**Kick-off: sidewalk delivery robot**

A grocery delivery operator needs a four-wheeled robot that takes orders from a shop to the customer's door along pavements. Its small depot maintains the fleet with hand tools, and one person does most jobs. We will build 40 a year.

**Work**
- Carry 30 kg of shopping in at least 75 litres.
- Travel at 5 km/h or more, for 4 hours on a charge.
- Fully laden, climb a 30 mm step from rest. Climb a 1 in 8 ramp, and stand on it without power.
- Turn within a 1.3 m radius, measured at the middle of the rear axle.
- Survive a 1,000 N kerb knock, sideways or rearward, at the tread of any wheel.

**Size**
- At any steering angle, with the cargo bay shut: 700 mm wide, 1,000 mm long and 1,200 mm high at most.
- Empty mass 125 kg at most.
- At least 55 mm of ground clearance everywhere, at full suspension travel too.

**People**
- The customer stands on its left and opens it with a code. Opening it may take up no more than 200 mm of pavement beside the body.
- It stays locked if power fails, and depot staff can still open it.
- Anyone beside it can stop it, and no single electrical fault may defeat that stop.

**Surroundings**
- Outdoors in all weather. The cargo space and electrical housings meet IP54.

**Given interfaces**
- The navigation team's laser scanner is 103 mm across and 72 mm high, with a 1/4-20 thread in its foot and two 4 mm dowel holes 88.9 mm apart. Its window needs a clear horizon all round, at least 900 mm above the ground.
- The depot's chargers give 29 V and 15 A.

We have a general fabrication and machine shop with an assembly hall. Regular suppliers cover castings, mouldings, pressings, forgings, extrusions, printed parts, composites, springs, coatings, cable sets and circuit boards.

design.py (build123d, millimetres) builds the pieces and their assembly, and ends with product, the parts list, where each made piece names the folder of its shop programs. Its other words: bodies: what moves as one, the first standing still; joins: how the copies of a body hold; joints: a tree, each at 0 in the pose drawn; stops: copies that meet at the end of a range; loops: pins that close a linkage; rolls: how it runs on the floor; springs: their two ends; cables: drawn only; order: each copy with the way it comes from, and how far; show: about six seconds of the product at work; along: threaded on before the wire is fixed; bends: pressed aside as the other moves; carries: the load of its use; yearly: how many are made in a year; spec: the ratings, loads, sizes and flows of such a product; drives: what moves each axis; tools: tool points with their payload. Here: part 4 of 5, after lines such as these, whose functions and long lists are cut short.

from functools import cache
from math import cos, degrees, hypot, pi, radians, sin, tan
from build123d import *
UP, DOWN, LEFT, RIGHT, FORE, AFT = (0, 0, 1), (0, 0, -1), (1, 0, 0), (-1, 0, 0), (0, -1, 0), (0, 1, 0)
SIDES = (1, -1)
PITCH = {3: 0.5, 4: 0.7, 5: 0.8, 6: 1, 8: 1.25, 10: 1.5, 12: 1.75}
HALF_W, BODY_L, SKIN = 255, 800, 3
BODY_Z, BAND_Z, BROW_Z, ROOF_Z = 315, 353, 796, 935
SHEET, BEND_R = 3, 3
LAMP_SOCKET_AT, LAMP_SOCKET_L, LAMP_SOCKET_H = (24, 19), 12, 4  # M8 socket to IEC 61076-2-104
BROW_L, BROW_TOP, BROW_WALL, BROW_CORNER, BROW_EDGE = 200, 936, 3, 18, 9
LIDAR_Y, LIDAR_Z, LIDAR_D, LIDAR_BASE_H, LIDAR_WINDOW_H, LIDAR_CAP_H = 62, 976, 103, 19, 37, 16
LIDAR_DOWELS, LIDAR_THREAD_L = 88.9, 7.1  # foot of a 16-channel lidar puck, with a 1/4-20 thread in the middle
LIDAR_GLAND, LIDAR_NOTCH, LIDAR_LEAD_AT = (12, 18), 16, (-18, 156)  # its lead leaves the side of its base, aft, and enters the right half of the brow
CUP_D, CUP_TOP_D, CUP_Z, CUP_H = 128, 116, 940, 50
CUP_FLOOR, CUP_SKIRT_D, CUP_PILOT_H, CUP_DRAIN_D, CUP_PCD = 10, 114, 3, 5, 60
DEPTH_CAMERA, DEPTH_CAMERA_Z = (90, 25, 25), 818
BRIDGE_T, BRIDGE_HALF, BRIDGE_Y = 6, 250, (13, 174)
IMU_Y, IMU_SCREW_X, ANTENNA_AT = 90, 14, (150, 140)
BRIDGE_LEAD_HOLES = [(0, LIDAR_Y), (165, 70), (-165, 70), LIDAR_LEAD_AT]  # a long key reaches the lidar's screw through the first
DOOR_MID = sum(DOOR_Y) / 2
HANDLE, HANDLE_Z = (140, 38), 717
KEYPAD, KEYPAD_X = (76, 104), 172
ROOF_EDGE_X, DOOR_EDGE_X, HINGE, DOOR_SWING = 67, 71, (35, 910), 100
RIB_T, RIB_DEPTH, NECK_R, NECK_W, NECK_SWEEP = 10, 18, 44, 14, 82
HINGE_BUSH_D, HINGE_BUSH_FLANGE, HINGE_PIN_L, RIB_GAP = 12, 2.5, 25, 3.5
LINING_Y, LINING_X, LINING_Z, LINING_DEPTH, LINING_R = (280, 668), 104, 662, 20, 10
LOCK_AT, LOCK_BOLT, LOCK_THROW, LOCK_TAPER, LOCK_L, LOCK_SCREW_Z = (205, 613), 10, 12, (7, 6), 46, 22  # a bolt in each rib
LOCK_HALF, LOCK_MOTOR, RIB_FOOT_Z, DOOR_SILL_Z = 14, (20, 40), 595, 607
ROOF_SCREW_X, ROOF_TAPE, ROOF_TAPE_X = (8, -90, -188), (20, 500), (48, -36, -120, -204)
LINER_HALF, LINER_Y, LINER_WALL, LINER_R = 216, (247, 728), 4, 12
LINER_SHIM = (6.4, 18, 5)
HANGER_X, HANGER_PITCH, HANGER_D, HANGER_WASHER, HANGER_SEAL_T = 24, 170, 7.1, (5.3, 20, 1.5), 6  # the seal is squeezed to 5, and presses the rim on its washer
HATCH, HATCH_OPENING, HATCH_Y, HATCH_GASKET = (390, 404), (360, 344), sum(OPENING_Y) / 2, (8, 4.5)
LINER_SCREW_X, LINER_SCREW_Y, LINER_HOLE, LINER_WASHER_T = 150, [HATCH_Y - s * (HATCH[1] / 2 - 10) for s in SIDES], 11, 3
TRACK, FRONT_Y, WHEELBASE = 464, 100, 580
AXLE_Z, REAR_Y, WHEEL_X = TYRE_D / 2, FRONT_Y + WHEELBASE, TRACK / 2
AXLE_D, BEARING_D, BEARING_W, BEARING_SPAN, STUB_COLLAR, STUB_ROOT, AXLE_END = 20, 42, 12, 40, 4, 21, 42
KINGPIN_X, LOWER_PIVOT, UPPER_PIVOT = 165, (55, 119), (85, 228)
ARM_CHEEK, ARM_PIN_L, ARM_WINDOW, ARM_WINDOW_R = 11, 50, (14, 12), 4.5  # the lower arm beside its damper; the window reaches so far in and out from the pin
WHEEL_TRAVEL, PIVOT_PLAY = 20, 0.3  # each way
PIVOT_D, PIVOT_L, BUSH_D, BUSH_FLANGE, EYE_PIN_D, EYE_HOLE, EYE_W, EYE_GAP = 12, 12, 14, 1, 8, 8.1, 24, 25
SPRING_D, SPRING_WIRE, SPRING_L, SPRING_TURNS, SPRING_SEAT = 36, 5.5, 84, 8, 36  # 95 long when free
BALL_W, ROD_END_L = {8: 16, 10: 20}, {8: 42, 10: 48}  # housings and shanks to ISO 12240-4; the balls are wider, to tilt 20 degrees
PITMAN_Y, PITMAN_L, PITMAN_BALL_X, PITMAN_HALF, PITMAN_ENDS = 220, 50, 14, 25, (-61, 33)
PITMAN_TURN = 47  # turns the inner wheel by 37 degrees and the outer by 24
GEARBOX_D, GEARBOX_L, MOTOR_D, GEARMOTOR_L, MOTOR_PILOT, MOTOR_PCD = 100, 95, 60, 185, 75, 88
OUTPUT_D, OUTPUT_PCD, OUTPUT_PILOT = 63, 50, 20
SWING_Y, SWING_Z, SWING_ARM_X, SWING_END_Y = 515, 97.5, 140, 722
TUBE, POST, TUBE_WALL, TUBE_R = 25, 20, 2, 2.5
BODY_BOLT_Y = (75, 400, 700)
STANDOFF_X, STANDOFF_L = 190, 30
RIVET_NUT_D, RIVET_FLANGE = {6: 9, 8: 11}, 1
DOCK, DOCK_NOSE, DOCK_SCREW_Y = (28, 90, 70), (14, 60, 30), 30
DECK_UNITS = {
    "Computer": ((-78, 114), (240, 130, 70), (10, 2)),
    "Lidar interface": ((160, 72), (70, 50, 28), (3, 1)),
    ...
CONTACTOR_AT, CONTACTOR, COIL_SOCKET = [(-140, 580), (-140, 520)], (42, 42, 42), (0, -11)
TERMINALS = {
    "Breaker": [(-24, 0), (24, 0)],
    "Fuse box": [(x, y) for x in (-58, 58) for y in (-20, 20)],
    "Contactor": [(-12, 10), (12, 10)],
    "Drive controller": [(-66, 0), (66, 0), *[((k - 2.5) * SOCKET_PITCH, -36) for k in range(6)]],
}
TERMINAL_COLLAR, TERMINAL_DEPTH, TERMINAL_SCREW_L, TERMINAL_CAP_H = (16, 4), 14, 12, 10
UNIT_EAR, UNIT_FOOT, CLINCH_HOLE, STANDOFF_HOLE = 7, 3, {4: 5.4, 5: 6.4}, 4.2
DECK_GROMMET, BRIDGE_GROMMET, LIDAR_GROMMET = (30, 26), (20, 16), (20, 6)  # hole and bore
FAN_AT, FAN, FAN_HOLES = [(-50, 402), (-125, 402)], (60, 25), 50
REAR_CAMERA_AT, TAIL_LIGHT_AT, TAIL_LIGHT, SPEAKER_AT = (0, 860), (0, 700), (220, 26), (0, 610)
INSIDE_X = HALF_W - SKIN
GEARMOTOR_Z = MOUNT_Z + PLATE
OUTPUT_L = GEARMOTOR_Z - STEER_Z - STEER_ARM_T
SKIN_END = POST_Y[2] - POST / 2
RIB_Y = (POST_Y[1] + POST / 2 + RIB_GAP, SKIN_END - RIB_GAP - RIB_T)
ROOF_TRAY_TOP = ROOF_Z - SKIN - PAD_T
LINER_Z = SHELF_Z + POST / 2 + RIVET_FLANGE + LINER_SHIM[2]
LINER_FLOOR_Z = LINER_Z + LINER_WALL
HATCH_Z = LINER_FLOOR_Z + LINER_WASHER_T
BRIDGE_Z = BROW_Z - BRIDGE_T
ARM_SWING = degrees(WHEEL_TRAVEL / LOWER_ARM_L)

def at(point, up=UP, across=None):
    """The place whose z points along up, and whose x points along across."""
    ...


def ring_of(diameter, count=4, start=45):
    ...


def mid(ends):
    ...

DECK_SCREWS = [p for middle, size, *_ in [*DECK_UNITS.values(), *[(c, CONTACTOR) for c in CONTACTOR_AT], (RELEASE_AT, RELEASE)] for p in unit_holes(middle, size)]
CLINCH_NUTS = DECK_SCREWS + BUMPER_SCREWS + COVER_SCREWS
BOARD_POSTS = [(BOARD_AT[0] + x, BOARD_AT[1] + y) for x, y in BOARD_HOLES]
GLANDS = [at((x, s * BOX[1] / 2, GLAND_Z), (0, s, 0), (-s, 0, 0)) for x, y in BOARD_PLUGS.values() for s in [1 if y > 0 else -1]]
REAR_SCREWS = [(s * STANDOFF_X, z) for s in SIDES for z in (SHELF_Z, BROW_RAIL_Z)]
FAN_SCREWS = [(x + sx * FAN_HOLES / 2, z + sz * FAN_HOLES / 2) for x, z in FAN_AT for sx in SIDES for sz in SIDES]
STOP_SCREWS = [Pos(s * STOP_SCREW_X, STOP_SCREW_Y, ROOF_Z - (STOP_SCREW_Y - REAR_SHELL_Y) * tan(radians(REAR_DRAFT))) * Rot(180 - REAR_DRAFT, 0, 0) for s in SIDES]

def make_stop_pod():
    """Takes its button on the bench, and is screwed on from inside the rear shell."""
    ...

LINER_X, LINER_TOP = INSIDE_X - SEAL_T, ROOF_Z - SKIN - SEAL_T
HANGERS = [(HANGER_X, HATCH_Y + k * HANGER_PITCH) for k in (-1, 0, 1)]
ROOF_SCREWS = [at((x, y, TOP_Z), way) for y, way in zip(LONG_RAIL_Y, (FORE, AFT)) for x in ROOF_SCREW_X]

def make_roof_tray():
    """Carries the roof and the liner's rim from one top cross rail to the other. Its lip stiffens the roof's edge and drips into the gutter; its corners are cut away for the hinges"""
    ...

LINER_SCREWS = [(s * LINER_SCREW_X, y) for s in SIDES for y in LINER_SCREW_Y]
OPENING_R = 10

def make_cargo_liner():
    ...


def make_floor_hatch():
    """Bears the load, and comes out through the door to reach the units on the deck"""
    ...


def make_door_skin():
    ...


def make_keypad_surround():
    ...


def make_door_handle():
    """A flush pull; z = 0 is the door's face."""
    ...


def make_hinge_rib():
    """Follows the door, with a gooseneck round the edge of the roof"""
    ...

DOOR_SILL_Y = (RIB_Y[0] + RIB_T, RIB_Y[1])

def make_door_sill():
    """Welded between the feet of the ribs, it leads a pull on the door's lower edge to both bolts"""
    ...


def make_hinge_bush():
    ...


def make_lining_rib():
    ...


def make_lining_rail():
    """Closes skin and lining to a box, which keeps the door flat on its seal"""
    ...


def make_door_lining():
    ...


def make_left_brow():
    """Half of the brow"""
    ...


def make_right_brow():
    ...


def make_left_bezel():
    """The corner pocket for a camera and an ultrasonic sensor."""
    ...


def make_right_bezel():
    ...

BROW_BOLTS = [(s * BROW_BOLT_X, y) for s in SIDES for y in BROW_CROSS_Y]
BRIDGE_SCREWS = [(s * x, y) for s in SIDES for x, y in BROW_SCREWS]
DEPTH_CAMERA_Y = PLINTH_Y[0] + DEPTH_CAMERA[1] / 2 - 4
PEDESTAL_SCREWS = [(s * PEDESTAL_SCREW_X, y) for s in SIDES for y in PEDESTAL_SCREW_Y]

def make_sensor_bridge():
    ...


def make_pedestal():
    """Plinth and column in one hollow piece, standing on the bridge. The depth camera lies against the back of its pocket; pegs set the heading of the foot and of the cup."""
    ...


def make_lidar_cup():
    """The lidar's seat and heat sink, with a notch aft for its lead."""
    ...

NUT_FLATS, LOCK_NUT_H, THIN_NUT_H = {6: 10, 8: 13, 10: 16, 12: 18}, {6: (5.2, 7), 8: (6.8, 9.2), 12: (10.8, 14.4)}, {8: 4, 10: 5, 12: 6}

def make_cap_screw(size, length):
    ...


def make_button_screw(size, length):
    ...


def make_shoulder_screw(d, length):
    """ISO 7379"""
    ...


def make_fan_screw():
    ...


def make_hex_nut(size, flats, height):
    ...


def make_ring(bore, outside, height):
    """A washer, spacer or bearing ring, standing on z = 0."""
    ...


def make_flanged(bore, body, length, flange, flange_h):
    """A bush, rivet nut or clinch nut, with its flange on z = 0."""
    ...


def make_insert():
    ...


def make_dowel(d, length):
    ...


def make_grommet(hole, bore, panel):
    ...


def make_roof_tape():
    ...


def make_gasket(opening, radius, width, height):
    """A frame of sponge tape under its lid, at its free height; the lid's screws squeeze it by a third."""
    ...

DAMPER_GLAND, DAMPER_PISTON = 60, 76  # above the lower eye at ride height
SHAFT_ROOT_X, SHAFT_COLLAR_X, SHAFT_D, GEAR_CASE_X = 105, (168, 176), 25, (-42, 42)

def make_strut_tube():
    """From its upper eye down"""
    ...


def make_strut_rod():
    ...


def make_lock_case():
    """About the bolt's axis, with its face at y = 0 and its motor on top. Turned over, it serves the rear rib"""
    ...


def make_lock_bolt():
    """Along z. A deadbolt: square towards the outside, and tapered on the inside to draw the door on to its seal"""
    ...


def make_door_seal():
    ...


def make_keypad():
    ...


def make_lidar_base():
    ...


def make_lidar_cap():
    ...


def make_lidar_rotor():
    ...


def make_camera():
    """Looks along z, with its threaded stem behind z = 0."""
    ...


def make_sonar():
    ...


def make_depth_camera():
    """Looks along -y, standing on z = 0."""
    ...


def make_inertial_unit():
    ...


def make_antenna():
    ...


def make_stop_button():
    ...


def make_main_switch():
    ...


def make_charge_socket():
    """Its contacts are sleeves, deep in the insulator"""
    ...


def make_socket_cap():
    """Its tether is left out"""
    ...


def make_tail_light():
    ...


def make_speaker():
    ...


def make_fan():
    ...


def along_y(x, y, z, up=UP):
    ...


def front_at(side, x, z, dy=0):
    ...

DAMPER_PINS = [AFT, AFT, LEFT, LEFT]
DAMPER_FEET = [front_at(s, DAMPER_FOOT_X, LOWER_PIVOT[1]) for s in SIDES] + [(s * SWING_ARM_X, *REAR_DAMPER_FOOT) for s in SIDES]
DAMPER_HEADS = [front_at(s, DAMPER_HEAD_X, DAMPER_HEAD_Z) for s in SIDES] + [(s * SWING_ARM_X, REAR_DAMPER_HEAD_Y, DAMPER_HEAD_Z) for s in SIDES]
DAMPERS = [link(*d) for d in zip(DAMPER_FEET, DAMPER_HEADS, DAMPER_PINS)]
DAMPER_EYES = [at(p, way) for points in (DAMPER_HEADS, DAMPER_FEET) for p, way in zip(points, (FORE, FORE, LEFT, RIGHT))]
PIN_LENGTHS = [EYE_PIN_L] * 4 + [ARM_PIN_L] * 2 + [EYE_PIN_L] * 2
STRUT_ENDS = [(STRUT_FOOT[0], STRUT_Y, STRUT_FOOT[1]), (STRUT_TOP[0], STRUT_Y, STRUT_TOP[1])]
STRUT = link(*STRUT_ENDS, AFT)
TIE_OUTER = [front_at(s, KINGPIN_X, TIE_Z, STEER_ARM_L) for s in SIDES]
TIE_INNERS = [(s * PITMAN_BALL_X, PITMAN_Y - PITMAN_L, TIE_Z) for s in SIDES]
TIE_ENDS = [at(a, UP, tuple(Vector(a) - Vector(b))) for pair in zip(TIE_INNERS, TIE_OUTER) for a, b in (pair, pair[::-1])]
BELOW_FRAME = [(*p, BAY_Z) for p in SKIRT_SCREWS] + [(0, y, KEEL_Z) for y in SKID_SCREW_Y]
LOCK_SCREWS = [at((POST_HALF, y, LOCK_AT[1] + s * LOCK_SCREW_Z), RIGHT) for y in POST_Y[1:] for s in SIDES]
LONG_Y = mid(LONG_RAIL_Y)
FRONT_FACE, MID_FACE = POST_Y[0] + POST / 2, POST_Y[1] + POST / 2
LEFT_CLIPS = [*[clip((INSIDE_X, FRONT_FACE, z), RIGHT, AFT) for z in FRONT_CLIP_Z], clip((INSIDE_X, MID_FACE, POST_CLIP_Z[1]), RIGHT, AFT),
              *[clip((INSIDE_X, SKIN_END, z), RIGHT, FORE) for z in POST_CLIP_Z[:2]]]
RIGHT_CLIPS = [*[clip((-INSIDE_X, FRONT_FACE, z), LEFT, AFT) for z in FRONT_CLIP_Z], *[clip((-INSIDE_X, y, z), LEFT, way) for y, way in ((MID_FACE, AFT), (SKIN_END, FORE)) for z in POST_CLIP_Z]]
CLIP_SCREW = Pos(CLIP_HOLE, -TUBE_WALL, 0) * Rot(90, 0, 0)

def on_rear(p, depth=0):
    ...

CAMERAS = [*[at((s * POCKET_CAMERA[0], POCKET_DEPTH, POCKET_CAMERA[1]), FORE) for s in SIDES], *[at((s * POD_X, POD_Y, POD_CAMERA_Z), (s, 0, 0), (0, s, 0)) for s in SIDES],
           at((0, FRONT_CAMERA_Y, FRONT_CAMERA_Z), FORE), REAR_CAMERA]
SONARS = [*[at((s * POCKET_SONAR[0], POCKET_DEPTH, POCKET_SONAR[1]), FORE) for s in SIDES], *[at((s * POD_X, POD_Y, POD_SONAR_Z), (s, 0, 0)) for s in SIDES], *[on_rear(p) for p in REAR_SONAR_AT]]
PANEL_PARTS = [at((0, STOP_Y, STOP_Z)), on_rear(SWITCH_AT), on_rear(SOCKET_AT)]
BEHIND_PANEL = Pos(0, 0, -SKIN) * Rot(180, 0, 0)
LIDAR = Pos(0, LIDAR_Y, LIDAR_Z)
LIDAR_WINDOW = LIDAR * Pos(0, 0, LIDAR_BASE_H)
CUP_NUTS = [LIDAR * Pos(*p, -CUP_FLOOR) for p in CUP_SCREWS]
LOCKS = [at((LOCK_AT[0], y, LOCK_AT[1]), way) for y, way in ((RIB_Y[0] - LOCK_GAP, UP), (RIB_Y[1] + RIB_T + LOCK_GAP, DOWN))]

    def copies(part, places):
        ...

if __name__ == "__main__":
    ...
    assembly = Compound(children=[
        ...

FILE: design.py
        *copies(make_button_screw(5, 12), [on_rear(p) for p in REAR_SCREWS]),  # Rear shell screw

        make_stop_pod(),  # Stop pod-1
        *copies(make_cap_screw(4, 10), [p * Pos(0, 0, SKIN) for p in STOP_SCREWS]),  # Stop pod screw
        PANEL_PARTS[0] * make_stop_button(),  # Stop button-1
        PANEL_PARTS[1] * make_main_switch(),  # Main switch-1
        PANEL_PARTS[2] * make_charge_socket(),  # Charge socket-1
        PANEL_PARTS[2] * make_socket_cap(),  # Socket cap-1
        *copies(make_hex_nut(22, 27, 5), [p * BEHIND_PANEL for p in PANEL_PARTS]),  # Panel nut
        on_rear(TAIL_LIGHT_AT) * make_tail_light(),  # Tail light-1
        on_rear(SPEAKER_AT) * BEHIND_PANEL * make_speaker(),  # Speaker-1
        *copies(make_fan(), [on_rear(p) * BEHIND_PANEL for p in FAN_AT]),  # Fan
        *copies(make_fan_screw(), [on_rear(p) for p in FAN_SCREWS]),  # Fan screw
        # roof, cargo bay and door
        make_roof_tray(),  # Roof tray-1
        *copies(make_flanged(5, CLINCH_HOLE[5], 0.9, 8.7, 2), [p * at((0, 0, -SHEET), DOWN) for p in ROOF_SCREWS]),  # Roof clinch nut
        *copies(make_cap_screw(5, 8), [p * Pos(0, 0, TUBE_WALL) for p in ROOF_SCREWS]),  # Roof screw
        *copies(make_roof_tape(), [Pos(x, LONG_Y, ROOF_TRAY_TOP) for x in ROOF_TAPE_X]),  # Roof tape
        *copies(make_ring(5, HANGER_D, ROOF_TRAY_TOP - LINER_TOP + LINER_WALL), [at((*p, ROOF_TRAY_TOP), DOWN) for p in HANGERS]),  # Rim hanger
        *copies(make_ring(HANGER_D, HANGER_WASHER[1], HANGER_SEAL_T), [at((*p, ROOF_TRAY_TOP - SHEET), DOWN) for p in HANGERS]),  # Rim seal
        *copies(make_ring(*HANGER_WASHER), [at((*p, LINER_TOP - LINER_WALL), DOWN) for p in HANGERS]),  # Rim washer
        *copies(make_button_screw(5, 10), [at((*p, LINER_TOP - LINER_WALL - HANGER_WASHER[2]), DOWN) for p in HANGERS]),  # Rim screw
        *copies(make_ring(*LINER_SHIM), [at((*p, LINER_Z), DOWN) for p in LINER_SCREWS]),  # Liner shim
        make_cargo_liner(),  # Cargo liner-1
        *copies(make_ring(6.2, 7.8, LINER_WALL), [Pos(*p, LINER_Z) for p in LINER_SCREWS]),  # Liner sleeve
        *copies(make_ring(6.4, 17, LINER_WASHER_T), [Pos(*p, LINER_FLOOR_Z) for p in LINER_SCREWS]),  # Liner washer
        Pos(0, HATCH_Y, HATCH_Z) * make_gasket([side + 4 for side in HATCH_OPENING], OPENING_R + 2, *HATCH_GASKET),  # Hatch gasket-1
        Pos(0, HATCH_Y, HATCH_Z) * make_floor_hatch(),  # Floor hatch-1
        *copies(make_button_screw(6, 30), [Pos(*p, HATCH_Z + SHEET) for p in LINER_SCREWS]),  # Liner screw
        make_door_seal(),  # Door seal-1
        make_door_skin(),  # Door skin-1
        *copies(make_hinge_rib(), [Pos(0, y, 0) for y in RIB_Y]),  # Hinge rib
        along_y(INSIDE_X - POST / 2, mid(DOOR_SILL_Y), DOOR_SILL_Z) * make_door_sill(),  # Door sill-1
        *copies(make_lining_rib(), [Pos(0, y, 0) for y in (LINING_Y[0], LINING_Y[1] - RIB_T)]),  # Lining rib
        *copies(make_lining_rail(), [Pos(INSIDE_X, mid(LINING_Y), LINING_Z), at((LINING_X, mid(LINING_Y), ROOF_Z - SKIN), LEFT, UP)]),  # Lining rail
        make_door_lining(),  # Door lining-1
        at((HALF_W, DOOR_MID, HANDLE_Z), LEFT, AFT) * make_door_handle(),  # Door handle-1
        make_keypad_surround(),  # Keypad surround-1
        Pos(KEYPAD_X, DOOR_MID, ROOF_Z) * make_keypad(),  # Keypad-1
        *copies(make_hinge_bush(), [at((HINGE[0], y, HINGE[1]), way) for y, way in ((MID_FACE, AFT), (SKIN_END, FORE))]),  # Hinge bush
        *copies(make_shoulder_screw(EYE_PIN_D, HINGE_PIN_L), [at((HINGE[0], y, HINGE[1]), way) for y, way in ((RIB_Y[0] - HINGE_PIN_L, FORE), (RIB_Y[1] + RIB_T + HINGE_PIN_L, AFT))]),  # Hinge pin
        STRUT[1] * make_strut_tube(),  # Gas spring tube-1
        STRUT[0] * make_strut_rod(),  # Gas spring rod-1
        *copies(make_shoulder_screw(EYE_PIN_D, 16), [at(p, way) * Pos(0, 0, 8) for p, way in zip(STRUT_ENDS, (FORE, AFT))]),  # Gas spring pin
        *copies(make_lock_case(), LOCKS),  # Lock case
        *copies(make_lock_bolt(), [p * at((0, 0, 0), AFT) for p in LOCKS]),  # Lock bolt
        *copies(make_button_screw(6, 16), [p * Pos(0, 0, RIVET_FLANGE + 3) for p in LOCK_SCREWS]),  # Lock screw
        # brow
        Pos(0, 0, BRIDGE_Z) * make_sensor_bridge(),  # Sensor bridge-1
        *copies(make_grommet(*BRIDGE_GROMMET, BRIDGE_T), [Pos(*p, BROW_Z) for p in BRIDGE_LEAD_HOLES]),  # Bridge grommet
        make_left_brow(),  # Left brow-1
        make_right_brow(),  # Right brow-1
        make_left_bezel(),  # Left bezel-1
        make_right_bezel(),  # Right bezel-1
        *copies(make_insert(), [at((*p, BROW_Z), DOWN) for p in BRIDGE_SCREWS + PEDESTAL_SCREWS] + CUP_NUTS + STOP_SCREWS),  # Brow insert
        *copies(make_cap_screw(4, 12), [at((*p, BRIDGE_Z), DOWN) for p in BRIDGE_SCREWS + PEDESTAL_SCREWS] + [p * Pos(0, 0, CUP_FLOOR / 2) for p in CUP_NUTS]),  # Brow screw
        Pos(*LIDAR_LEAD_AT, BROW_TOP) * make_grommet(*LIDAR_GROMMET, BROW_WALL),  # Lidar grommet-1
        *copies(make_camera(), CAMERAS),  # Camera
        *copies(make_hex_nut(12, NUT_FLATS[12], THIN_NUT_H[12]), [p * BEHIND_PANEL for p in CAMERAS]),  # Camera nut
        *copies(make_sonar(), SONARS),  # Ultrasonic sensor
        Pos(0, DEPTH_CAMERA_Y, DEPTH_CAMERA_Z) * make_depth_camera(),  # Depth camera-1
        Pos(0, 0, BROW_Z) * make_pedestal(),  # Pedestal-1
        Pos(0, LIDAR_Y, CUP_Z) * make_lidar_cup(),  # Lidar cup-1
        *copies(make_dowel(4, 10), [LIDAR * Pos(s * LIDAR_DOWELS / 2, 0, -6) for s in SIDES]),  # Lidar dowel
        LIDAR * make_lidar_base(),  # Lidar base-1
        LIDAR_WINDOW * make_ring(LIDAR_D - 8, LIDAR_D - 2, LIDAR_WINDOW_H),  # Lidar window-1
        LIDAR_WINDOW * Pos(0, 0, LIDAR_WINDOW_H) * make_lidar_cap(),  # Lidar cap-1
        LIDAR_WINDOW * make_lidar_rotor(),  # Lidar rotor-1
        at((0, LIDAR_Y, LIDAR_Z - CUP_FLOOR), DOWN) * make_cap_screw(6.35, 15.9),  # Lidar screw-1
        at((0, DEPTH_CAMERA_Y, BROW_Z + 9), DOWN) * make_cap_screw(6.35, 19),  # Depth camera screw-1
        Pos(0, IMU_Y, BROW_Z) * make_inertial_unit(),  # Inertial unit-1
        Pos(*ANTENNA_AT, BROW_Z) * make_antenna(),  # Satellite antenna-1
        *copies(make_cap_screw(5, 8), [at((*p, BRIDGE_Z - TUBE_WALL), DOWN) for p in BROW_BOLTS]),  # Brow bolt
    ])


# ---------------------------------------------------------------- product


def one(*names):
    return [f"{name}-1" for name in names]


def some(name, *numbers):
    return [f"{name}-{k}" for k in numbers]


def run_of(name, first, last):
    return some(name, *range(first, last + 1))


def made(material, finish, *names):
    return {name: {"folder": name.lower().replace(" ", "_"), "material": material, "finish": finish} for name in names}


def standard(bought, *names, finish="stainless steel"):
    return {name: {"bought": bought, "finish": finish} for name in names}


def unit(bought, finish, material, grams, threads=()):
    return {"bought": bought, "finish": finish, "material": material, "grams": grams, **({"threads": list(threads)} if threads else {})}


def thread(male, d, start, end, pitch=None):
    return {"male": male, "d": d, "pitch": pitch or PITCH[d], "from": list(start), "to": list(end)}


def axial(male, d, start, end, pitch=None):
    return [thread(male, d, (0, 0, start), (0, 0, end), pitch)]


def terminal_threads(name, size):
    seat = size[2] + TERMINAL_COLLAR[1]
    return [thread(False, 6, (*p, seat), (*p, seat - TERMINAL_DEPTH)) for p in TERMINALS[name]]


STEEL, STAINLESS, ALLOY, SHEET_ALLOY = "mild steel S235", "stainless steel 304", "aluminium 6061-T6", "aluminium 5052-H32"
BLACK, WHITE, DARK, BRIGHT = "black paint", "#f4f2ec paint", "black plastic", "stainless steel"
ANODISED, SKIN_WHITE, BROW_BLACK = "black anodised", "#f4f2ec plastic", "#23262e paint"
TRANSAXLE = "twin transaxle, IP65: for each wheel a brushless motor 24 V 350 W 1.1 N m 3000 rpm with encoder and potted leads, a 25:1 gearbox and a spring-applied brake 2 N m, 12 V 6 W"
GEARMOTOR_NAME = "servo motor 24 V 100 W 3000 rpm with multi-turn absolute encoder and sealed 160:1 planetary gearbox, output flange in taper roller bearings, bears blows of 240 N m, IP65"
DAMPER = "coil-over damper with bump stop, 150 between 8 mm eyes, spring 47 N/mm, 95 free length"
WHEEL = "scooter wheel 270 x 96, foam-filled tyre on a split rim"
LIDAR_NAME = "16-channel lidar 12 V 8 W with its rotor motor and encoder"
LOCK_NAME = "motor-driven deadbolt 12 V 6 W, 90 N, self-locking, reversed by its polarity, with door and bolt switch and cable release"
GAS_SPRING = "gas spring 70 N, 15/6, damped at the end of its stroke, with eyes"
BALL_JOINT = "sealed stainless spherical plain bearing GE12, with spacers for M10"
CHARGE_SOCKET = "charge socket 29 V 15 A with shrouded sleeves, drive inhibit contact and cap, IP67, 22 mm"
INCH_PITCH = 1.27

pieces = {
    **made(STEEL, BLACK, "Side rail", "Cross tube", "Damper tube", "Drop post", "Bay cross tube", "Bay rail", "Keel", "Front bulkhead", "Rear bulkhead", "Upper lug", "Swing lug", "Swing bar", "Swing arm", "Lower lug"),
    **made(STEEL, BLACK, "Battery post", "Battery tray", "Tower plate", "Motor mount", "Mount ear", "Mount pad", "Stop block"),
    **made("aluminium 6063-T6", BLACK, "Base rail", "Front post", "Lock post", "Rear lock post", "Tall post", "Brow rail", "Brow cross rail", "Top cross rail", "Cross rail", "Sill rail", "Liner rail", "Door sill"),
    **made("aluminium 6063-T6", "aluminium", "Skin clip"),
    **made(ALLOY, ANODISED, "Lower wishbone", "Upper wishbone", "Knuckle", "Steering arm", "Pitman arm", "Saddle", "Saddle cap", "Front hub", "Lidar cup", "Sensor bridge"),
    **made(ALLOY, BLACK, "Strut bracket", "Hinge rib"),
    **made("alloy steel 42CrMo4", "zinc steel", "Stub axle"),
    **made("steel C45", "zinc steel", "Rear hub"),
    **made("stainless steel 303", BRIGHT, "Tie rod", "Bearing spacer", "Axle washer"),
    **made(SHEET_ALLOY, BLACK, "Deck", "Board cover", "Floor hatch", "Roof tray"),
    **made(SHEET_ALLOY, WHITE, "Bumper", "Skid plate"),
    **made("ASA", SKIN_WHITE, "Left skin", "Right skin", "Front shell", "Rear shell", "Door skin", "Door lining", "Lining rib", "Lining rail", "Battery hatch", "Hatch tongue"),
    **made("ASA", "#2a2422 plastic", "Keypad surround"),
    **made("PA12", BROW_BLACK, "Left brow", "Right brow", "Stop pod", "Door handle", "Pedestal", "Board box", "Light case"),
    **made("PA12", "#15171c paint", "Left bezel", "Right bezel"),
    **made("PA12", WHITE, "Front bezel"),
    **made("HDPE", "grey plastic", "Cargo liner"),
    **made("PC", "#ffffff plastic", "Light lens"),
    **made("acetal (POM)", DARK, "Hinge bush"),
    **made("FR4", "green plastic", "Control board", "Light board"),
    **standard("ISO4762 M3x8 nylon patch", "Board screw"),
    **standard("ISO4762 M4x10 nylon patch", "Deck screw", "Stop pod screw"),
    **standard("ISO4762 M4x12 nylon patch", "Brow screw"),
    **standard("ISO4762 M4x60 nylon patch", "Cover screw"),
    **standard("ISO4762 M5x8 nylon patch", "Skin screw", "Brow bolt", "Roof screw"),
    **standard("ISO4762 M5x12 nylon patch", "Shell foot screw", "Standoff screw"),
    **standard("ISO4762 M5x25 thread lock", "Nose sensor screw"),
    **standard("ISO4762 M6x20 thread lock", "Gearmotor screw"),
    **standard("ISO4762 M6x30 thread lock", "Steering arm screw", "Pitman screw"),
    **standard("ISO4762 M8x20 thread lock", "Body bolt"),
    **standard("ISO4762 M8x25 10.9 thread lock", "Mount screw", finish="zinc steel"),
    **standard("ISO4762 M8x100", "Saddle bolt"),
    **standard("ISO7380 M5x10 nylon patch", "Rim screw"),
    **standard("ISO7380 M6x16 nylon patch", "Battery screw", "Belly screw", "Lock screw"),
    **standard("ISO7380 M6x30 nylon patch", "Liner screw"),
    **standard("ISO7380 M8x20 thread lock", "Wheel screw"),
    **standard("ISO7380 M8x30 thread lock", "Tie rod screw"),
    **standard("ISO7380 M10x40 thread lock", "Kingpin screw"),
    **standard("ISO7380 M10x50 thread lock", "Ball joint screw"),
    **standard("TAPPING 4.8x13", "Fan screw"),
    **standard("ISO7040 M6", "Damper nut"),
    **standard("ISO7040 M8", "Saddle nut"),
    **standard("ISO7040 M12", "Axle nut"),
    **standard("ISO4035 M8", "Tie rod jam nut"),
    **standard("ISO4035 M8x1", "Lamp socket nut"),
    **standard("ISO4035 M10", "Wishbone jam nut"),
    **standard("ISO4035 M12x1", "Camera nut"),
    **standard("ISO2338 4x10", "Lidar dowel"),
    **standard("ISO2338 6x16", "Pitman dowel"),
    **standard("CLINCH M4", "Clinch nut"),
    **standard("CLINCH M5", "Roof clinch nut"),
    **standard("STANDOFF M3x10", "Board standoff"),
    **standard("STANDOFF M5x12", "Rim hanger"),
    **standard("INSERT M4x8", "Brow insert", finish="brass"),
    **standard("BEARING 6004", "Bearing inner ring", "Bearing outer ring"),
    "Liner washer": unit("heavy washer DIN 7349 6.4 x 17 x 3", BRIGHT, STAINLESS, 5),
    "Liner shim": unit("pack of shim washers 6.4 x 18, 1 to 9 high", BRIGHT, STAINLESS, 9),
    "Rim washer": unit("wide washer 5.3 x 20 x 1.5", BRIGHT, STAINLESS, 3.5),
    "Rim seal": unit("soft rubber washer 7 x 20 x 6", "black rubber", "rubber EPDM", 2),
    "Skirt sleeve": unit("spacer sleeve 6.2 x 7.8 x 3", BRIGHT, STAINLESS, 0.4),
    "Liner sleeve": unit("spacer sleeve 6.2 x 7.8 x 4", BRIGHT, STAINLESS, 0.6),
    "Pivot shim": unit("shim ring DIN 988 12 x 18 x 1", BRIGHT, STAINLESS, 1.1),
    "Ball joint washer": unit("heavy washer DIN 7349 10.5 x 25 x 4", BRIGHT, STAINLESS, 13),
    "Stub set screw": unit("dog point set screw ISO 4028 M5 x 10, thread lock", BRIGHT, STAINLESS, 1, axial(True, 5, 10, 2.5)),
    "Rear shell screw": unit("tamper-proof button screw M5 x 12 with pin drive, nylon patch", BRIGHT, STAINLESS, 2.6, axial(True, 5, 0, -12)),
    "Damper washer": unit("spacer washer 8.4 x 16 x 3", BRIGHT, STAINLESS, 3.5),
    "Rivet nut": unit("rivet nut M6", BRIGHT, STAINLESS, 4, axial(False, 6, RIVET_FLANGE, -13)),
    "Body rivet nut": unit("rivet nut M8 with small head, set flush", BRIGHT, STAINLESS, 6, axial(False, 8, 0, 15)),
    "Rear standoff": unit("hexagon standoff M5 x 30", BRIGHT, STAINLESS, 15, axial(False, 5, 0, STANDOFF_L)),
    "Panel nut": unit("panel nut M22 x 1.5", DARK, "PA6-GF30", 2, axial(False, 22, 0, 5, 1.5)),
    "Pivot screw": unit("shoulder screw ISO 7379 12 x 12, thread lock", BRIGHT, STAINLESS, 36, axial(True, 10, -PIVOT_L, -PIVOT_L - 16)),
    "Damper pin": unit("shoulder screw ISO 7379 8 x 40", BRIGHT, STAINLESS, 23, axial(True, 6, -40, -51)),
    "Wishbone pin": unit("shoulder screw ISO 7379 8 x 50", BRIGHT, STAINLESS, 27, axial(True, 6, -ARM_PIN_L, -ARM_PIN_L - 11)),
    "Hinge pin": unit("shoulder screw ISO 7379 8 x 25, thread lock", BRIGHT, STAINLESS, 17, axial(True, 6, -25, -36)),
    "Gas spring pin": unit("shoulder screw ISO 7379 8 x 16, thread lock", BRIGHT, STAINLESS, 14, axial(True, 6, -16, -27)),
    "Lidar screw": unit("cap screw 1/4-20 x 5/8 inch, thread lock", BRIGHT, STAINLESS, 7, axial(True, 6.35, 0, -15.9, INCH_PITCH)),
    "Depth camera screw": unit("cap screw 1/4-20 x 3/4 inch", BRIGHT, STAINLESS, 8, axial(True, 6.35, 0, -19, INCH_PITCH)),
    "Axle key": unit("parallel key DIN 6885 A 6 x 6 x 32", "steel", "steel C45", 9),
    "Pivot bush": unit("flanged polymer plain bearing 12 x 14 x 9", "dark grey plastic", "acetal (POM)", 1),
    "Grommet": unit("push-in rubber grommet 26 x 30", "black rubber", "rubber EPDM", 4),
    "Bridge grommet": unit("push-in rubber grommet 16 x 20", "black rubber", "rubber EPDM", 2),
    "Cover grommet": unit("split rubber cable seal 10 x 12, grips leads of 4 to 4.5 mm", "black rubber", "rubber EPDM", 1.3),
    "Lamp socket": unit("M8 panel socket 3 A, IP67, with a pigtail of 100 mm to a JST PH plug", "nickel", "brass C360", 6, axial(True, 8, 0, LAMP_SOCKET_L, 1)),
    "Lidar grommet": unit("slit rubber sealing grommet 6 x 20", "black rubber", "rubber EPDM", 3),
    "Stud grommet": unit("push-in rubber grommet 6 x 10", "black rubber", "rubber EPDM", 0.7),
    "Ball stud": unit("snap-in panel stud 6 mm, self-adhesive", DARK, "PA6-GF30", 2),
    "Bond pad": unit("acrylic foam bonding tape 40 x 30 x 3", "grey rubber", "foam", 2.6),
    "Roof tape": unit("acrylic foam bonding tape 500 x 20 x 3", "grey rubber", "foam", 22),
    "Power lug": unit("tinned ring lug DIN 46234 6-10 for 10 mm2, with sleeve", "tin", "copper", 4),
    "Phase lug": unit("tinned ring lug DIN 46234 6-6 for 2.5 to 6 mm2, with sleeve", "tin", "copper", 2),
    "Terminal screw": unit("terminal screw M6 x 12 with captive spring washer and insulating cap", DARK, STAINLESS, 7, axial(True, 6, 0, -TERMINAL_SCREW_L)),
    "Ball joint race": unit(BALL_JOINT, BRIGHT, "stainless steel 420", 9),
    "Ball joint ball": unit(BALL_JOINT, BRIGHT, "stainless steel 420", 18),
    "Wishbone rod end": unit("sealed rod end M10, heat-treated alloy steel, wide ball", "zinc steel", "alloy steel 42CrMo4", 55, [thread(True, 10, (-20, 0, 0), (-ROD_END_L[10], 0, 0))]),
    "Kingpin ball": unit("sealed rod end M10, heat-treated alloy steel, wide ball", BRIGHT, "bearing steel 100Cr6", 18),
    "Tie rod end": unit("sealed rod end M8, wide ball", BRIGHT, STAINLESS, 32, [thread(True, 8, (-17, 0, 0), (-ROD_END_L[8], 0, 0))]),
    "Tie rod ball": unit("sealed rod end M8, wide ball", BRIGHT, "bearing steel 100Cr6", 10),
    "Damper body": unit(DAMPER, ANODISED, ALLOY, 130),
    "Damper rod": unit(DAMPER, "blackened steel", "steel C45", 120),
    "Coil spring": unit(DAMPER, BLACK, "spring steel", 145),
    "Bump stop": unit(DAMPER, "black rubber", "foam", 2.5),
    "Rim": unit(WHEEL, "#3a3a3c paint", "aluminium A380", 650),
    "Tyre": unit(WHEEL, "black rubber", "rubber NR", 2600),
    "Hub cap": unit("hub dust cap 42 mm", BLACK, "steel DC01", 25),
    "Steering gearmotor": unit(GEARMOTOR_NAME, BLACK, STEEL, 3600, [thread(False, 6, (*p, 0), (*p, 14)) for p in ring_of(MOTOR_PCD)]),
    "Steering shaft": unit(GEARMOTOR_NAME, "steel", "steel C45", 700, [thread(False, 6, (*p, -OUTPUT_L), (*p, 16 - OUTPUT_L)) for p in ring_of(OUTPUT_PCD)]),
    "Transaxle": unit(TRANSAXLE, "dark grey paint", "aluminium A380", 7200),
    "Drive motor": unit(TRANSAXLE, BLACK, STEEL, 1900),
    "Parking brake": unit(TRANSAXLE, "zinc steel", STEEL, 600),
    "Half shaft": unit(TRANSAXLE, "steel", "alloy steel 42CrMo4", 550, axial(True, 12, BEARING_SPAN / 2 - 0.5, AXLE_END)),
    "Battery": unit("slide-in lithium iron phosphate battery 25.6 V 40 Ah, IP65, with protection board and thermistors", DARK, "ABS V0", 12000),
    "Battery dock": unit("blind-mate battery connector 100 A, floating contacts, potted leads of 10 mm2, IP65 when mated", DARK, "PBT-GF30 V0", 240,
                         [thread(False, 6, (DOCK[0] / 2, s * DOCK_SCREW_Y, 0), (DOCK[0] / 2, s * DOCK_SCREW_Y, 16)) for s in SIDES]),
    "Computer": unit("fanless graphics computer 19 V 60 W with GMSL camera inputs, Ethernet, USB, CAN and serial ports on M12 sockets, IP65", "dark grey paint", ALLOY, 3400),
    "Drive controller": unit("two-channel brushless motor controller 24 V 2 x 40 A with CAN and braking resistor, M6 screw terminals for supply and phases, IP65", "aluminium", ALLOY, 1100,
                             terminal_threads("Drive controller", DECK_UNITS["Drive controller"][1])),
    "Lidar interface": unit("interface box of the lidar, 12 V and Ethernet, IP65", DARK, "PC-ABS V0", 110),
    "Charge diode": unit("ideal diode module 32 V 20 A with fuse, IP65", "aluminium", ALLOY, 120),
    "Precharge resistor": unit("aluminium-clad resistor 22 ohm 50 W", "aluminium", ALLOY, 35),
    "Steering fuse": unit("sealed fuse holder with fuse 15 A", DARK, "PBT-GF30 V0", 35),
    "Steering driver": unit("servo motor driver 24 V 12 A with CAN, IP65", "aluminium", ALLOY, 230),
    "Router": unit("cellular router 12 V 5 W with gigabit switch, IP65", "grey plastic", "PC-ABS V0", 330),
    "Computer converter": unit("DC-DC converter 24 V to 19 V 8 A, IP65", "aluminium", ALLOY, 290),
    "Sensor converter": unit("DC-DC converter 24 V to 12 V 10 A, IP65", "aluminium", ALLOY, 290),
    "Fuse box": unit("fuse box 32 V 100 A with two plus buses and a minus bus, M6 screw terminals for battery and drive rail, IP65", DARK, "PBT-GF30 V0", 480, terminal_threads("Fuse box", DECK_UNITS["Fuse box"][1])),
    "Breaker": unit("circuit breaker 60 A 48 V with M6 screw terminals, IP65", DARK, "PBT-GF30 V0", 150, terminal_threads("Breaker", DECK_UNITS["Breaker"][1])),
    "Contactor": unit("contactor 24 V 100 A with M6 screw terminals and mirror contact, coil 12 V 3 W, IP65", DARK, "PBT-GF30 V0", 200, terminal_threads("Contactor", CONTACTOR)),
    "Stop button": unit("emergency stop button, two channels with a plug each, IP65, 22 mm", "#5a1512 plastic", "PA6-GF30", 45, axial(True, 22, 0, -14, 1.5)),
    "Main switch": unit("battery main switch 32 V 100 A, potted leads of 10 mm2, 22 mm", DARK, "PA6-GF30", 90, axial(True, 22, 0, -16, 1.5)),
    "Charge socket": unit(CHARGE_SOCKET, DARK, "PA6-GF30", 35, axial(True, 22, 0, -16, 1.5)),
    "Socket cap": unit(CHARGE_SOCKET, DARK, "PA6-GF30", 5),
    "Tail light": unit("LED tail light 12 V 2 W, self-adhesive", "#a01410 plastic", "PC", 50),
    "Speaker": unit("waterproof USB speaker 5 V 3 W with its own amplifier, 50 mm", DARK, "ABS", 55),
    "Fan": unit("fan 12 V 1.5 W, 60 x 60 x 25, IP55", DARK, "PBT-GF30 V0", 60),
    "Door seal": unit("sponge lip seal 13 x 17, 10 N/m, joined to a frame, self-adhesive", "black rubber", "foam", 40),
    "Hatch gasket": unit("sponge tape 8 x 4.5, joined to a frame, self-adhesive", "black rubber", "foam", 8),
    "Cover gasket": unit("sponge tape 4 x 3, joined to a frame, self-adhesive", "black rubber", "foam", 2),
    "Keypad": unit("sealed USB keypad 5 V, self-adhesive", "#2a2422 plastic", "PC", 120),
    "Gas spring tube": unit(GAS_SPRING, BLACK, STEEL, 95),
    "Gas spring rod": unit(GAS_SPRING, "chrome", "steel C45", 55),
    "Lock case": unit(LOCK_NAME, "zinc steel", STEEL, 220),
    "Lock bolt": unit(LOCK_NAME, BRIGHT, STAINLESS, 30),
    "Release pull": unit("pull for two Bowden cables worked by a key, with foot", "zinc steel", STEEL, 90),
    "Camera": unit("wide-angle GMSL camera 5 V 1 W, IP67", DARK, ALLOY, 15, axial(True, 12, 0, -14, 1)),
    "Ultrasonic sensor": unit("ultrasonic sensor 12 V with CAN, IP67", "#33363c plastic", "PBT-GF30", 12),
    "Depth camera": unit("stereo depth camera 5 V 3 W, IP65", "#15171c paint", ALLOY, 75, axial(False, 6.35, 0, 9, INCH_PITCH)),
    "Nose sensor": unit("time-of-flight kerb sensor 12 V 3 W, IP67", DARK, ALLOY, 160),
    "Lidar base": unit(LIDAR_NAME, ANODISED, ALLOY, 300, axial(False, 6.35, 0, LIDAR_THREAD_L, INCH_PITCH)),
    "Lidar window": unit(LIDAR_NAME, "#18241c plastic", "PC", 45),
    "Lidar cap": unit(LIDAR_NAME, "aluminium", ALLOY, 135),
    "Lidar rotor": unit(LIDAR_NAME, DARK, ALLOY, 350),
    "Inertial unit": unit("inertial measuring unit 5 V, IP65", "#c8641e paint", ALLOY, 18),
    "Satellite antenna": unit("satellite receiver with antenna 5 V, self-adhesive", DARK, "ASA", 70),
}

HANDS, LOCK_JOINTS = ("left", "right"), ("lock", "rear lock")
CORNERS = ("left front", "right front", "left rear", "right rear")


def wheel_of(k):
    return [f"Rim-{k}", f"Tyre-{k}", *run_of("Wheel screw", 4 * k - 3, 4 * k)]


def pair_of(name, k):
    return some(name, 2 * k - 1, 2 * k)


def pin_set(k):
    """Washer, pin and nut of a damper's eye: four upper eyes, then four lower ones."""
    return [f"Damper washer-{k}", [*run_of("Damper pin", 1, 4), *pair_of("Wishbone pin", 1), *pair_of("Damper pin", 3)][k - 1], f"Damper nut-{k}"]


bodies = {
    "frame": one("Side rail"),
    "swing frame": [*one("Swing bar", "Transaxle"), *some("Pivot screw", 9, 10), *some("Pivot shim", 9, 10), *pin_set(7), *pin_set(8),
                    *[c for name in ("Swing arm", "Drive motor", "Parking brake", "Saddle", "Saddle cap") for c in pair_of(name, 1)],
                    *[c for name in ("Lower lug", "Saddle bolt", "Saddle nut") for c in run_of(name, 1, 4)]],
    "pitman arm": [*one("Steering shaft", "Pitman arm", "Pitman dowel"), *run_of("Pitman screw", 1, 4), *some("Tie rod ball", 1, 3), *some("Tie rod screw", 1, 3)],
    "door": [*one("Door skin", "Door sill", "Door seal", "Door lining", "Door handle", "Keypad surround", "Keypad"), *pair_of("Hinge rib", 1), *pair_of("Lining rib", 1), *pair_of("Lining rail", 1), *pair_of("Hinge pin", 1), "Gas spring pin-2"],
    "gas spring tube": one("Gas spring tube"),
    "gas spring rod": one("Gas spring rod"),
    **{f"{name} bolt": [f"Lock bolt-{k}"] for k, name in enumerate(LOCK_JOINTS, 1)},
    "lidar rotor": one("Lidar rotor"),
}
for k, hand in enumerate(HANDS, 1):
    bodies[f"{hand} lower arm"] = [f"Lower wishbone-{k}", f"Ball joint race-{k}", *pair_of("Pivot screw", k), *pair_of("Pivot shim", k), *pin_set(k + 4)]
    bodies[f"{hand} upper arm"] = [*[f"{name}-{k}" for name in ("Upper wishbone", "Wishbone rod end", "Wishbone jam nut")], *pair_of("Pivot screw", k + 2), *pair_of("Pivot shim", k + 2)]
    bodies[f"{hand} knuckle"] = [*[f"{name}-{k}" for name in ("Knuckle", "Stub axle", "Stub set screw", "Steering arm", "Bearing spacer", "Axle washer", "Axle nut", "Kingpin ball", "Kingpin screw",
                                                              "Ball joint ball", "Ball joint washer", "Ball joint screw")],
                                 *pair_of("Steering arm screw", k), *pair_of("Bearing inner ring", k), f"Tie rod ball-{2 * k}", f"Tie rod screw-{2 * k}"]
    bodies[f"{hand} tie rod"] = [f"Tie rod-{k}", *pair_of("Tie rod end", k), *pair_of("Tie rod jam nut", k)]
    bodies[f"{hand} front wheel"] = [f"Front hub-{k}", f"Hub cap-{k}", *pair_of("Bearing outer ring", k), *wheel_of(k)]
    bodies[f"{hand} rear wheel"] = [*[f"{name}-{k}" for name in ("Half shaft", "Axle key", "Rear hub")], f"Axle washer-{k + 2}", f"Axle nut-{k + 2}", *wheel_of(k + 2)]
for k, name in enumerate(CORNERS, 1):
    bodies[f"{name} damper"], bodies[f"{name} damper rod"] = [f"Damper body-{k}"], [f"Damper rod-{k}", f"Bump stop-{k}"]


def joined(kind, pairs):
    return [[a, b, kind] for a, b in pairs]


def each(first, second):
    return [(a, b) for a in first for b in second]


RAILS, BASES = pair_of("Side rail", 1), pair_of("Base rail", 1)
MID_POSTS, REAR_POSTS = ["Lock post-1", "Tall post-1"], ["Rear lock post-1", "Tall post-2"]
BULKHEADS = one("Front bulkhead", "Rear bulkhead")
LEFT_N, SIDE_N = len(LEFT_CLIPS), len(LEFT_CLIPS + RIGHT_CLIPS)
LOW_N, DECK_N, POST_N, GLAND_N = len(BELOW_FRAME), len(DECK_SCREWS), len(BOARD_POSTS), len(GLANDS)
DROP_POSTS = [[f"Drop post-{k}", f"Battery post-{k}"] for k in (1, 2)]

joins = [
    # MIG welds of the lower frame, the swing frame and the motor mount
    *joined("weld", each(RAILS, run_of("Cross tube", 1, 4) + BULKHEADS) + each(pair_of("Damper tube", 1), some("Cross tube", 3, 4)) + each(["Keel-1"], BULKHEADS + ["Bay cross tube-1"])),
    *joined("weld", [p for k in (1, 2) for p in each(DROP_POSTS[k - 1], [f"Cross tube-{k + 1}", f"Bay cross tube-{k}"])] + each(pair_of("Bay rail", 1), pair_of("Bay cross tube", 1))),
    *joined("weld", each(run_of("Upper lug", 1, 4), ["Cross tube-1"]) + [p for k in (1, 2) for p in each(pair_of("Upper lug", k + 2), [f"Damper tube-{k}"]) + each([f"Swing lug-{k}"], [DROP_POSTS[1][k - 1], "Bay cross tube-2"])]),
    *joined("weld", each(pair_of("Tower plate", 1), BULKHEADS + ["Cross tube-1"]) + each(["Battery tray-1"], [*pair_of("Bay rail", 1), *DROP_POSTS[0], *DROP_POSTS[1]])),
    *joined("weld", each(pair_of("Mount pad", 1), ["Rear bulkhead-1"]) + each(pair_of("Mount ear", 1) + pair_of("Stop block", 1), ["Motor mount-1"])),
    *joined("weld", [p for k in (1, 2) for p in each([f"Swing arm-{k}"], ["Swing bar-1", *pair_of("Lower lug", k)])]),
    # TIG welds of the door's frame and the upper frame
    *joined("weld", each(pair_of("Hinge rib", 1), ["Door sill-1"])),
    *joined("weld", [p for k in (0, 1) for p in each([BASES[k]], [f"Front post-{k + 1}", MID_POSTS[k], REAR_POSTS[k]]) + each([f"Brow rail-{k + 1}"], [f"Front post-{k + 1}", MID_POSTS[k], *pair_of("Brow cross rail", 1)])
                     + each([f"Sill rail-{k + 1}"], [MID_POSTS[k], REAR_POSTS[k]])]),
    *joined("weld", each(MID_POSTS, ["Top cross rail-1", "Cross rail-1"]) + each(REAR_POSTS, ["Top cross rail-2", *some("Cross rail", 2, 3)]) + each(pair_of("Liner rail", 1), some("Cross rail", 1, 2)) + [("Strut bracket-1", "Sill rail-1")]),
    *joined("crimp", zip(run_of("Body rivet nut", 1, 6), [r for r in RAILS for _ in BODY_BOLT_Y])),
    *joined("crimp", zip(run_of("Rivet nut", 1, LOW_N + 10), [*some("Bay rail", 1, 1, 2, 2), *some("Keel", 1, 1), *pair_of("Battery post", 1), *some("Liner rail", 1, 1, 2, 2), *one("Lock post", "Lock post", "Rear lock post", "Rear lock post")])),
    *joined("press", zip(run_of("Pivot bush", 1, 10), BULKHEADS * 4 + pair_of("Swing lug", 1))),
    *joined("press", each(run_of("Clinch nut", 1, len(CLINCH_NUTS)) + run_of("Board standoff", 1, POST_N), ["Deck-1"])),
    *joined("press", each(run_of("Roof clinch nut", 1, 6) + run_of("Rim hanger", 1, 3), ["Roof tray-1"])),
    *joined("press", zip(run_of("Brow insert", 1, 15), ["Left brow-1"] * 3 + ["Right brow-1"] * 3 + ["Pedestal-1"] * 7 + ["Stop pod-1"] * 2)),  # knurled and melted in
    *joined("press", [p for k in (1, 2) for p in [(f"Stub axle-{k}", f"Knuckle-{k}"), (f"Ball joint race-{k}", f"Lower wishbone-{k}"), (f"Hub cap-{k}", f"Front hub-{k}"), (f"Hinge bush-{k}", f"Top cross rail-{k}"),
                                                  (f"Lidar dowel-{k}", "Lidar cup-1"), *each(pair_of("Bearing outer ring", k), [f"Front hub-{k}"])]]),
    *joined("press", [("Pitman dowel-1", "Pitman arm-1")]),
    *joined("snap", each(run_of("Grommet", 1, 3), ["Deck-1"]) + each(run_of("Bridge grommet", 1, 4), ["Sensor bridge-1"]) + [("Lidar grommet-1", "Right brow-1")]),
    *joined("snap", [*zip(run_of("Stud grommet", 1, 6), [*some("Sill rail", 1, 1, 2, 2), *some("Brow cross rail", 1, 1)]), *zip(run_of("Ball stud", 1, 6), run_of("Stud grommet", 1, 6))]),

    # Each skin is pressed on to the pads and studs where they stand on the frame, so nothing has to line up; it comes off again with its clips, and the roof with its tray
    *joined("glue", [pair for k, skin in enumerate(["Left skin-1"] * LEFT_N + ["Right skin-1"] * (SIDE_N - LEFT_N) + ["Front shell-1"] * 2, 1) for pair in each([f"Bond pad-{k}"], [f"Skin clip-{k}", skin])]),
    *joined("glue", zip(run_of("Ball stud", 1, 6), [skin for skin in one("Left skin", "Right skin", "Front shell") for _ in SIDES])),
    *joined("glue", each(run_of("Roof tape", 1, len(ROOF_TAPE_X)), one("Roof tray", "Right skin"))),
    # Elastic structural adhesive, and the self-adhesive backs of bought parts. The bond lines, 0.6 thick, are drawn as none
    *joined("glue", each(pair_of("Hatch tongue", 1), ["Battery hatch-1"]) + [("Front bezel-1", "Front shell-1"), ("Light case-1", "Light lens-1")]),
    *joined("glue", each([*pair_of("Hinge rib", 1), *one("Door sill", "Door handle", "Keypad surround", "Keypad")], ["Door skin-1"]) + each(pair_of("Lining rib", 1) + pair_of("Lining rail", 1), one("Door skin", "Door lining"))),
    *joined("glue", each([*one("Tail light", "Speaker"), *some("Ultrasonic sensor", 5, 6)], ["Rear shell-1"])),
    *joined("glue", [("Hatch gasket-1", "Floor hatch-1"), ("Cover gasket-1", "Board box-1"), ("Cover gasket-2", "Board cover-1"), ("Left brow-1", "Right brow-1")]),
    *joined("glue", [("Light lens-1", "Bumper-1"), ("Door seal-1", "Door skin-1"), ("Satellite antenna-1", "Sensor bridge-1"), ("Left bezel-1", "Left brow-1"), ("Right bezel-1", "Right brow-1"),
                     *zip(run_of("Ultrasonic sensor", 1, 4), one("Left bezel", "Right bezel", "Left brow", "Right brow"))]),
]


def joint(name, kind, on, moves, point, axis, **more):
    return {"name": name, "type": kind, "on": on, "moves": moves, "at": list(point), "axis": list(axis), **more}


def loop(first, second, point, axis, **more):
    return {"between": [first, second], "at": list(point), "axis": list(axis), **more}


def way_of(place):
    return tuple(Plane(place).z_dir)


SWING, UNLOCKED = degrees(WHEEL_TRAVEL / (REAR_Y - SWING_Y)), dict.fromkeys(LOCK_JOINTS, LOCK_THROW)
joints = [
    joint("steering", "hinge", "frame", "pitman arm", (0, PITMAN_Y, GEARMOTOR_Z), UP, range=[-PITMAN_TURN, PITMAN_TURN]),
    joint("rear swing", "hinge", "frame", "swing frame", (0, SWING_Y, SWING_Z), LEFT, range=[-SWING, SWING], holds_by=["Coil spring-3", "Damper rod-3"]),
    *[joint(name, "slide", "frame", f"{name} bolt", place.position, way, range=[0, LOCK_THROW]) for name, place, way in zip(LOCK_JOINTS, LOCKS, (FORE, AFT))],
    joint("door", "hinge", "frame", "door", (HINGE[0], DOOR_MID, HINGE[1]), FORE, range=[0, DOOR_SWING], after=UNLOCKED, holds_by=["Gas spring tube-1", "Gas spring rod-1"]),
    joint("gas spring foot", "hinge", "frame", "gas spring rod", STRUT_ENDS[0], AFT),
    joint("gas spring", "slide", "gas spring rod", "gas spring tube", STRUT_ENDS[1], way_of(STRUT[0])),
    joint("lidar", "hinge", "frame", "lidar rotor", (0, LIDAR_Y, LIDAR_Z + LIDAR_BASE_H), UP),
]
loops = [loop("gas spring tube", "door", STRUT_ENDS[1], AFT)]
for k, (s, hand) in enumerate(zip(SIDES, HANDS)):
    joints += [
        joint(f"{hand} lower arm", "hinge", "frame", f"{hand} lower arm", front_at(s, *LOWER_PIVOT), (0, -s, 0), range=[-ARM_SWING, ARM_SWING]),
        joint(f"{hand} upper arm", "hinge", "frame", f"{hand} upper arm", front_at(s, *UPPER_PIVOT), (0, -s, 0)),
        joint(f"{hand} kingpin", "ball", f"{hand} lower arm", f"{hand} knuckle", front_at(s, KINGPIN_X, LOWER_PIVOT[1]), UP),
        joint(f"{hand} tie rod", "ball", "pitman arm", f"{hand} tie rod", TIE_INNERS[k], tuple((Vector(TIE_OUTER[k]) - Vector(TIE_INNERS[k])).normalized())),
        joint(f"{hand} front wheel", "hinge", f"{hand} knuckle", f"{hand} front wheel", (s * WHEEL_X, FRONT_Y, AXLE_Z), LEFT),
        joint(f"{hand} rear wheel", "hinge", "swing frame", f"{hand} rear wheel", (s * SHAFT_COLLAR_X[0], REAR_Y, AXLE_Z), LEFT),
    ]
    loops += [loop(f"{hand} upper arm", f"{hand} knuckle", front_at(s, KINGPIN_X, UPPER_PIVOT[1]), UP, type="ball"), loop(f"{hand} tie rod", f"{hand} knuckle", TIE_OUTER[k], UP, type="ball")]
springs = []
for k, name in enumerate(CORNERS):
    foot = DAMPERS[k][0]
    joints += [joint(f"{name} damper eye", "hinge", "frame", f"{name} damper", DAMPER_HEADS[k], DAMPER_PINS[k]),
               joint(f"{name} damper", "slide", f"{name} damper", f"{name} damper rod", (foot * Pos(0, 0, DAMPER_PISTON)).position, way_of(foot))]
    loops.append(loop(f"{name} damper rod", f"{HANDS[k]} lower arm" if k < 2 else "swing frame", DAMPER_FEET[k], DAMPER_PINS[k]))
    springs.append({"copy": f"Coil spring-{k + 1}", "from": [f"{name} damper rod", list((foot * Pos(0, 0, SPRING_SEAT)).position)], "to": [f"{name} damper", list((foot * Pos(0, 0, SPRING_SEAT + SPRING_L)).position)]})

stops = [
    *[{"joint": "steering", "at": s * PITMAN_TURN, "between": ["Pitman arm-1", f"Stop block-{k}"]} for k, s in enumerate(SIDES, 1)],
    *[{"joint": name, "at": s * angle, "between": [f"Damper rod-{k}", f"Damper body-{k}"]} for name, angle, k in (("left lower arm", ARM_SWING, 1), ("right lower arm", ARM_SWING, 2), ("rear swing", SWING, 3)) for s in SIDES],
    {"joint": "door", "at": 0, "between": ["Door seal-1", "Cargo liner-1"]},
    {"joint": "door", "at": DOOR_SWING, "between": ["Gas spring tube-1", "Gas spring rod-1"]},
    *[{"joint": name, "at": value, "between": [f"Lock bolt-{k}", f"Lock case-{k}"]} for k, name in enumerate(LOCK_JOINTS, 1) for value in (0, LOCK_THROW)],
]


def put(names, way=None, travel=60, **more):
    """One step of assembly: the copies, the side that they come from, and how far."""
    return {"put": [names] if isinstance(names, str) else list(names), **({"from": list(way), "travel": travel} if way else {}), **more}


def singly(names, way, travel=60):
    return [put(name, way, travel) for name in names]


def group(name, steps, way=None, travel=60, **more):
    return [{"group": name, "steps": steps}, put(f"@{name}", way, travel, **more)]


def out(side):
    return side, 0, 0


def damper(k, way):
    return [put([f"Damper body-{k}", f"Damper rod-{k}", f"Coil spring-{k}", f"Bump stop-{k}"], way, 260), *pinned(k)]


def pinned(k):
    way, (washer, pin, nut) = way_of(DAMPER_EYES[k - 1]), pin_set(k)
    return [put(washer, way, 10), put(pin, way, PIN_LENGTHS[k - 1] + 15), put(nut, [-v for v in way], 14)]


def shims(k, ways):
    return [put(name, way, 10) for name, way in zip(pair_of("Pivot shim", k), ways)]


def arm(name, k, way, steps):
    """A wishbone with its joint and its shims, then its pivot screws."""
    return [*group(name, [*steps, *shims(k, (FORE, AFT))], way, 200), put(f"Pivot screw-{2 * k - 1}", FORE, 30), put(f"Pivot screw-{2 * k}", AFT, 30)]


def tie_rod(k):
    """A tie rod with its ends, screwed to the pitman arm."""
    ends = [step for n in (2 * k - 1, 2 * k) for way in [Plane(TIE_ENDS[n - 1]).x_dir]
            for step in group(f"tie rod end {n}", [put([f"Tie rod end-{n}", f"Tie rod ball-{n}"]), put(f"Tie rod jam nut-{n}", -way, 30)], way, 30)]
    return [*group(f"tie rod {k}", [put(f"Tie rod-{k}"), *ends], DOWN, 25), put(f"Tie rod screw-{2 * k - 1}", DOWN, 35)]


def front_corner(k, side):
    inward, outward = out(-side), out(side)
    return [
        *damper(k, DOWN),
        *arm(f"lower arm {k}", k, DOWN, [put(f"Lower wishbone-{k}"), put([f"Ball joint race-{k}", f"Ball joint ball-{k}"], DOWN, 25)]), *pinned(k + 4),
        *arm(f"upper arm {k}", k + 2, outward, [put([f"Wishbone rod end-{k}", f"Kingpin ball-{k}"]), put(f"Wishbone jam nut-{k}", inward, 30), put(f"Upper wishbone-{k}", inward, 30)]),
        *group(f"knuckle {k}", [put(f"Knuckle-{k}"), put(f"Stub axle-{k}", outward, 30), put(f"Stub set screw-{k}", (0, -side, 0), 15), put(f"Steering arm-{k}", inward, 30),
                                put(pair_of("Steering arm screw", k), inward, 30)], outward, 150),
        put(f"Ball joint washer-{k}", DOWN, 10), put(f"Ball joint screw-{k}", DOWN, 55), put(f"Kingpin screw-{k}", UP, 45),
        *group(f"front hub {k}", [put(f"Front hub-{k}"), put([f"Bearing inner ring-{2 * k - 1}", f"Bearing outer ring-{2 * k - 1}"], inward, 20), put(f"Bearing spacer-{k}", outward, 40),
                                  put([f"Bearing inner ring-{2 * k}", f"Bearing outer ring-{2 * k}"], outward, 25)], outward, 70),
        *singly([f"Axle washer-{k}", f"Axle nut-{k}", f"Hub cap-{k}"], outward, 30),
    ]


def sensors(camera, place):
    way = way_of(place)
    return [put(f"Camera-{camera}", way, 50), put(f"Camera nut-{camera}", path=[[-30 * v for v in way], [0, 0, -120]])]


def brow_half(k, side, hand):
    return group(f"{hand} brow", [
        put(f"{hand} brow-1"), put(run_of("Brow insert", 3 * k - 2, 3 * k), DOWN, 12), put(f"{hand} bezel-1", FORE, 40),
        *sensors(k, CAMERAS[k - 1]), *sensors(k + 2, CAMERAS[k + 1]), put(f"Ultrasonic sensor-{k}", FORE), put(f"Ultrasonic sensor-{k + 2}", out(side), 30)], UP, 260)


def clips(places, first):
    """Each clip with its pad, then its screw."""
    steps = []
    for k, place in enumerate(places, first):
        way, inward = Vector(way_of(place * CLIP_SCREW)), Plane(place).x_dir
        steps += [put(f"Skin clip-{k}", -inward, 40), put(f"Bond pad-{k}", -inward, 10), put(f"Skin screw-{k}", path=[list(way * 30), list(inward * -60)])]
    return steps
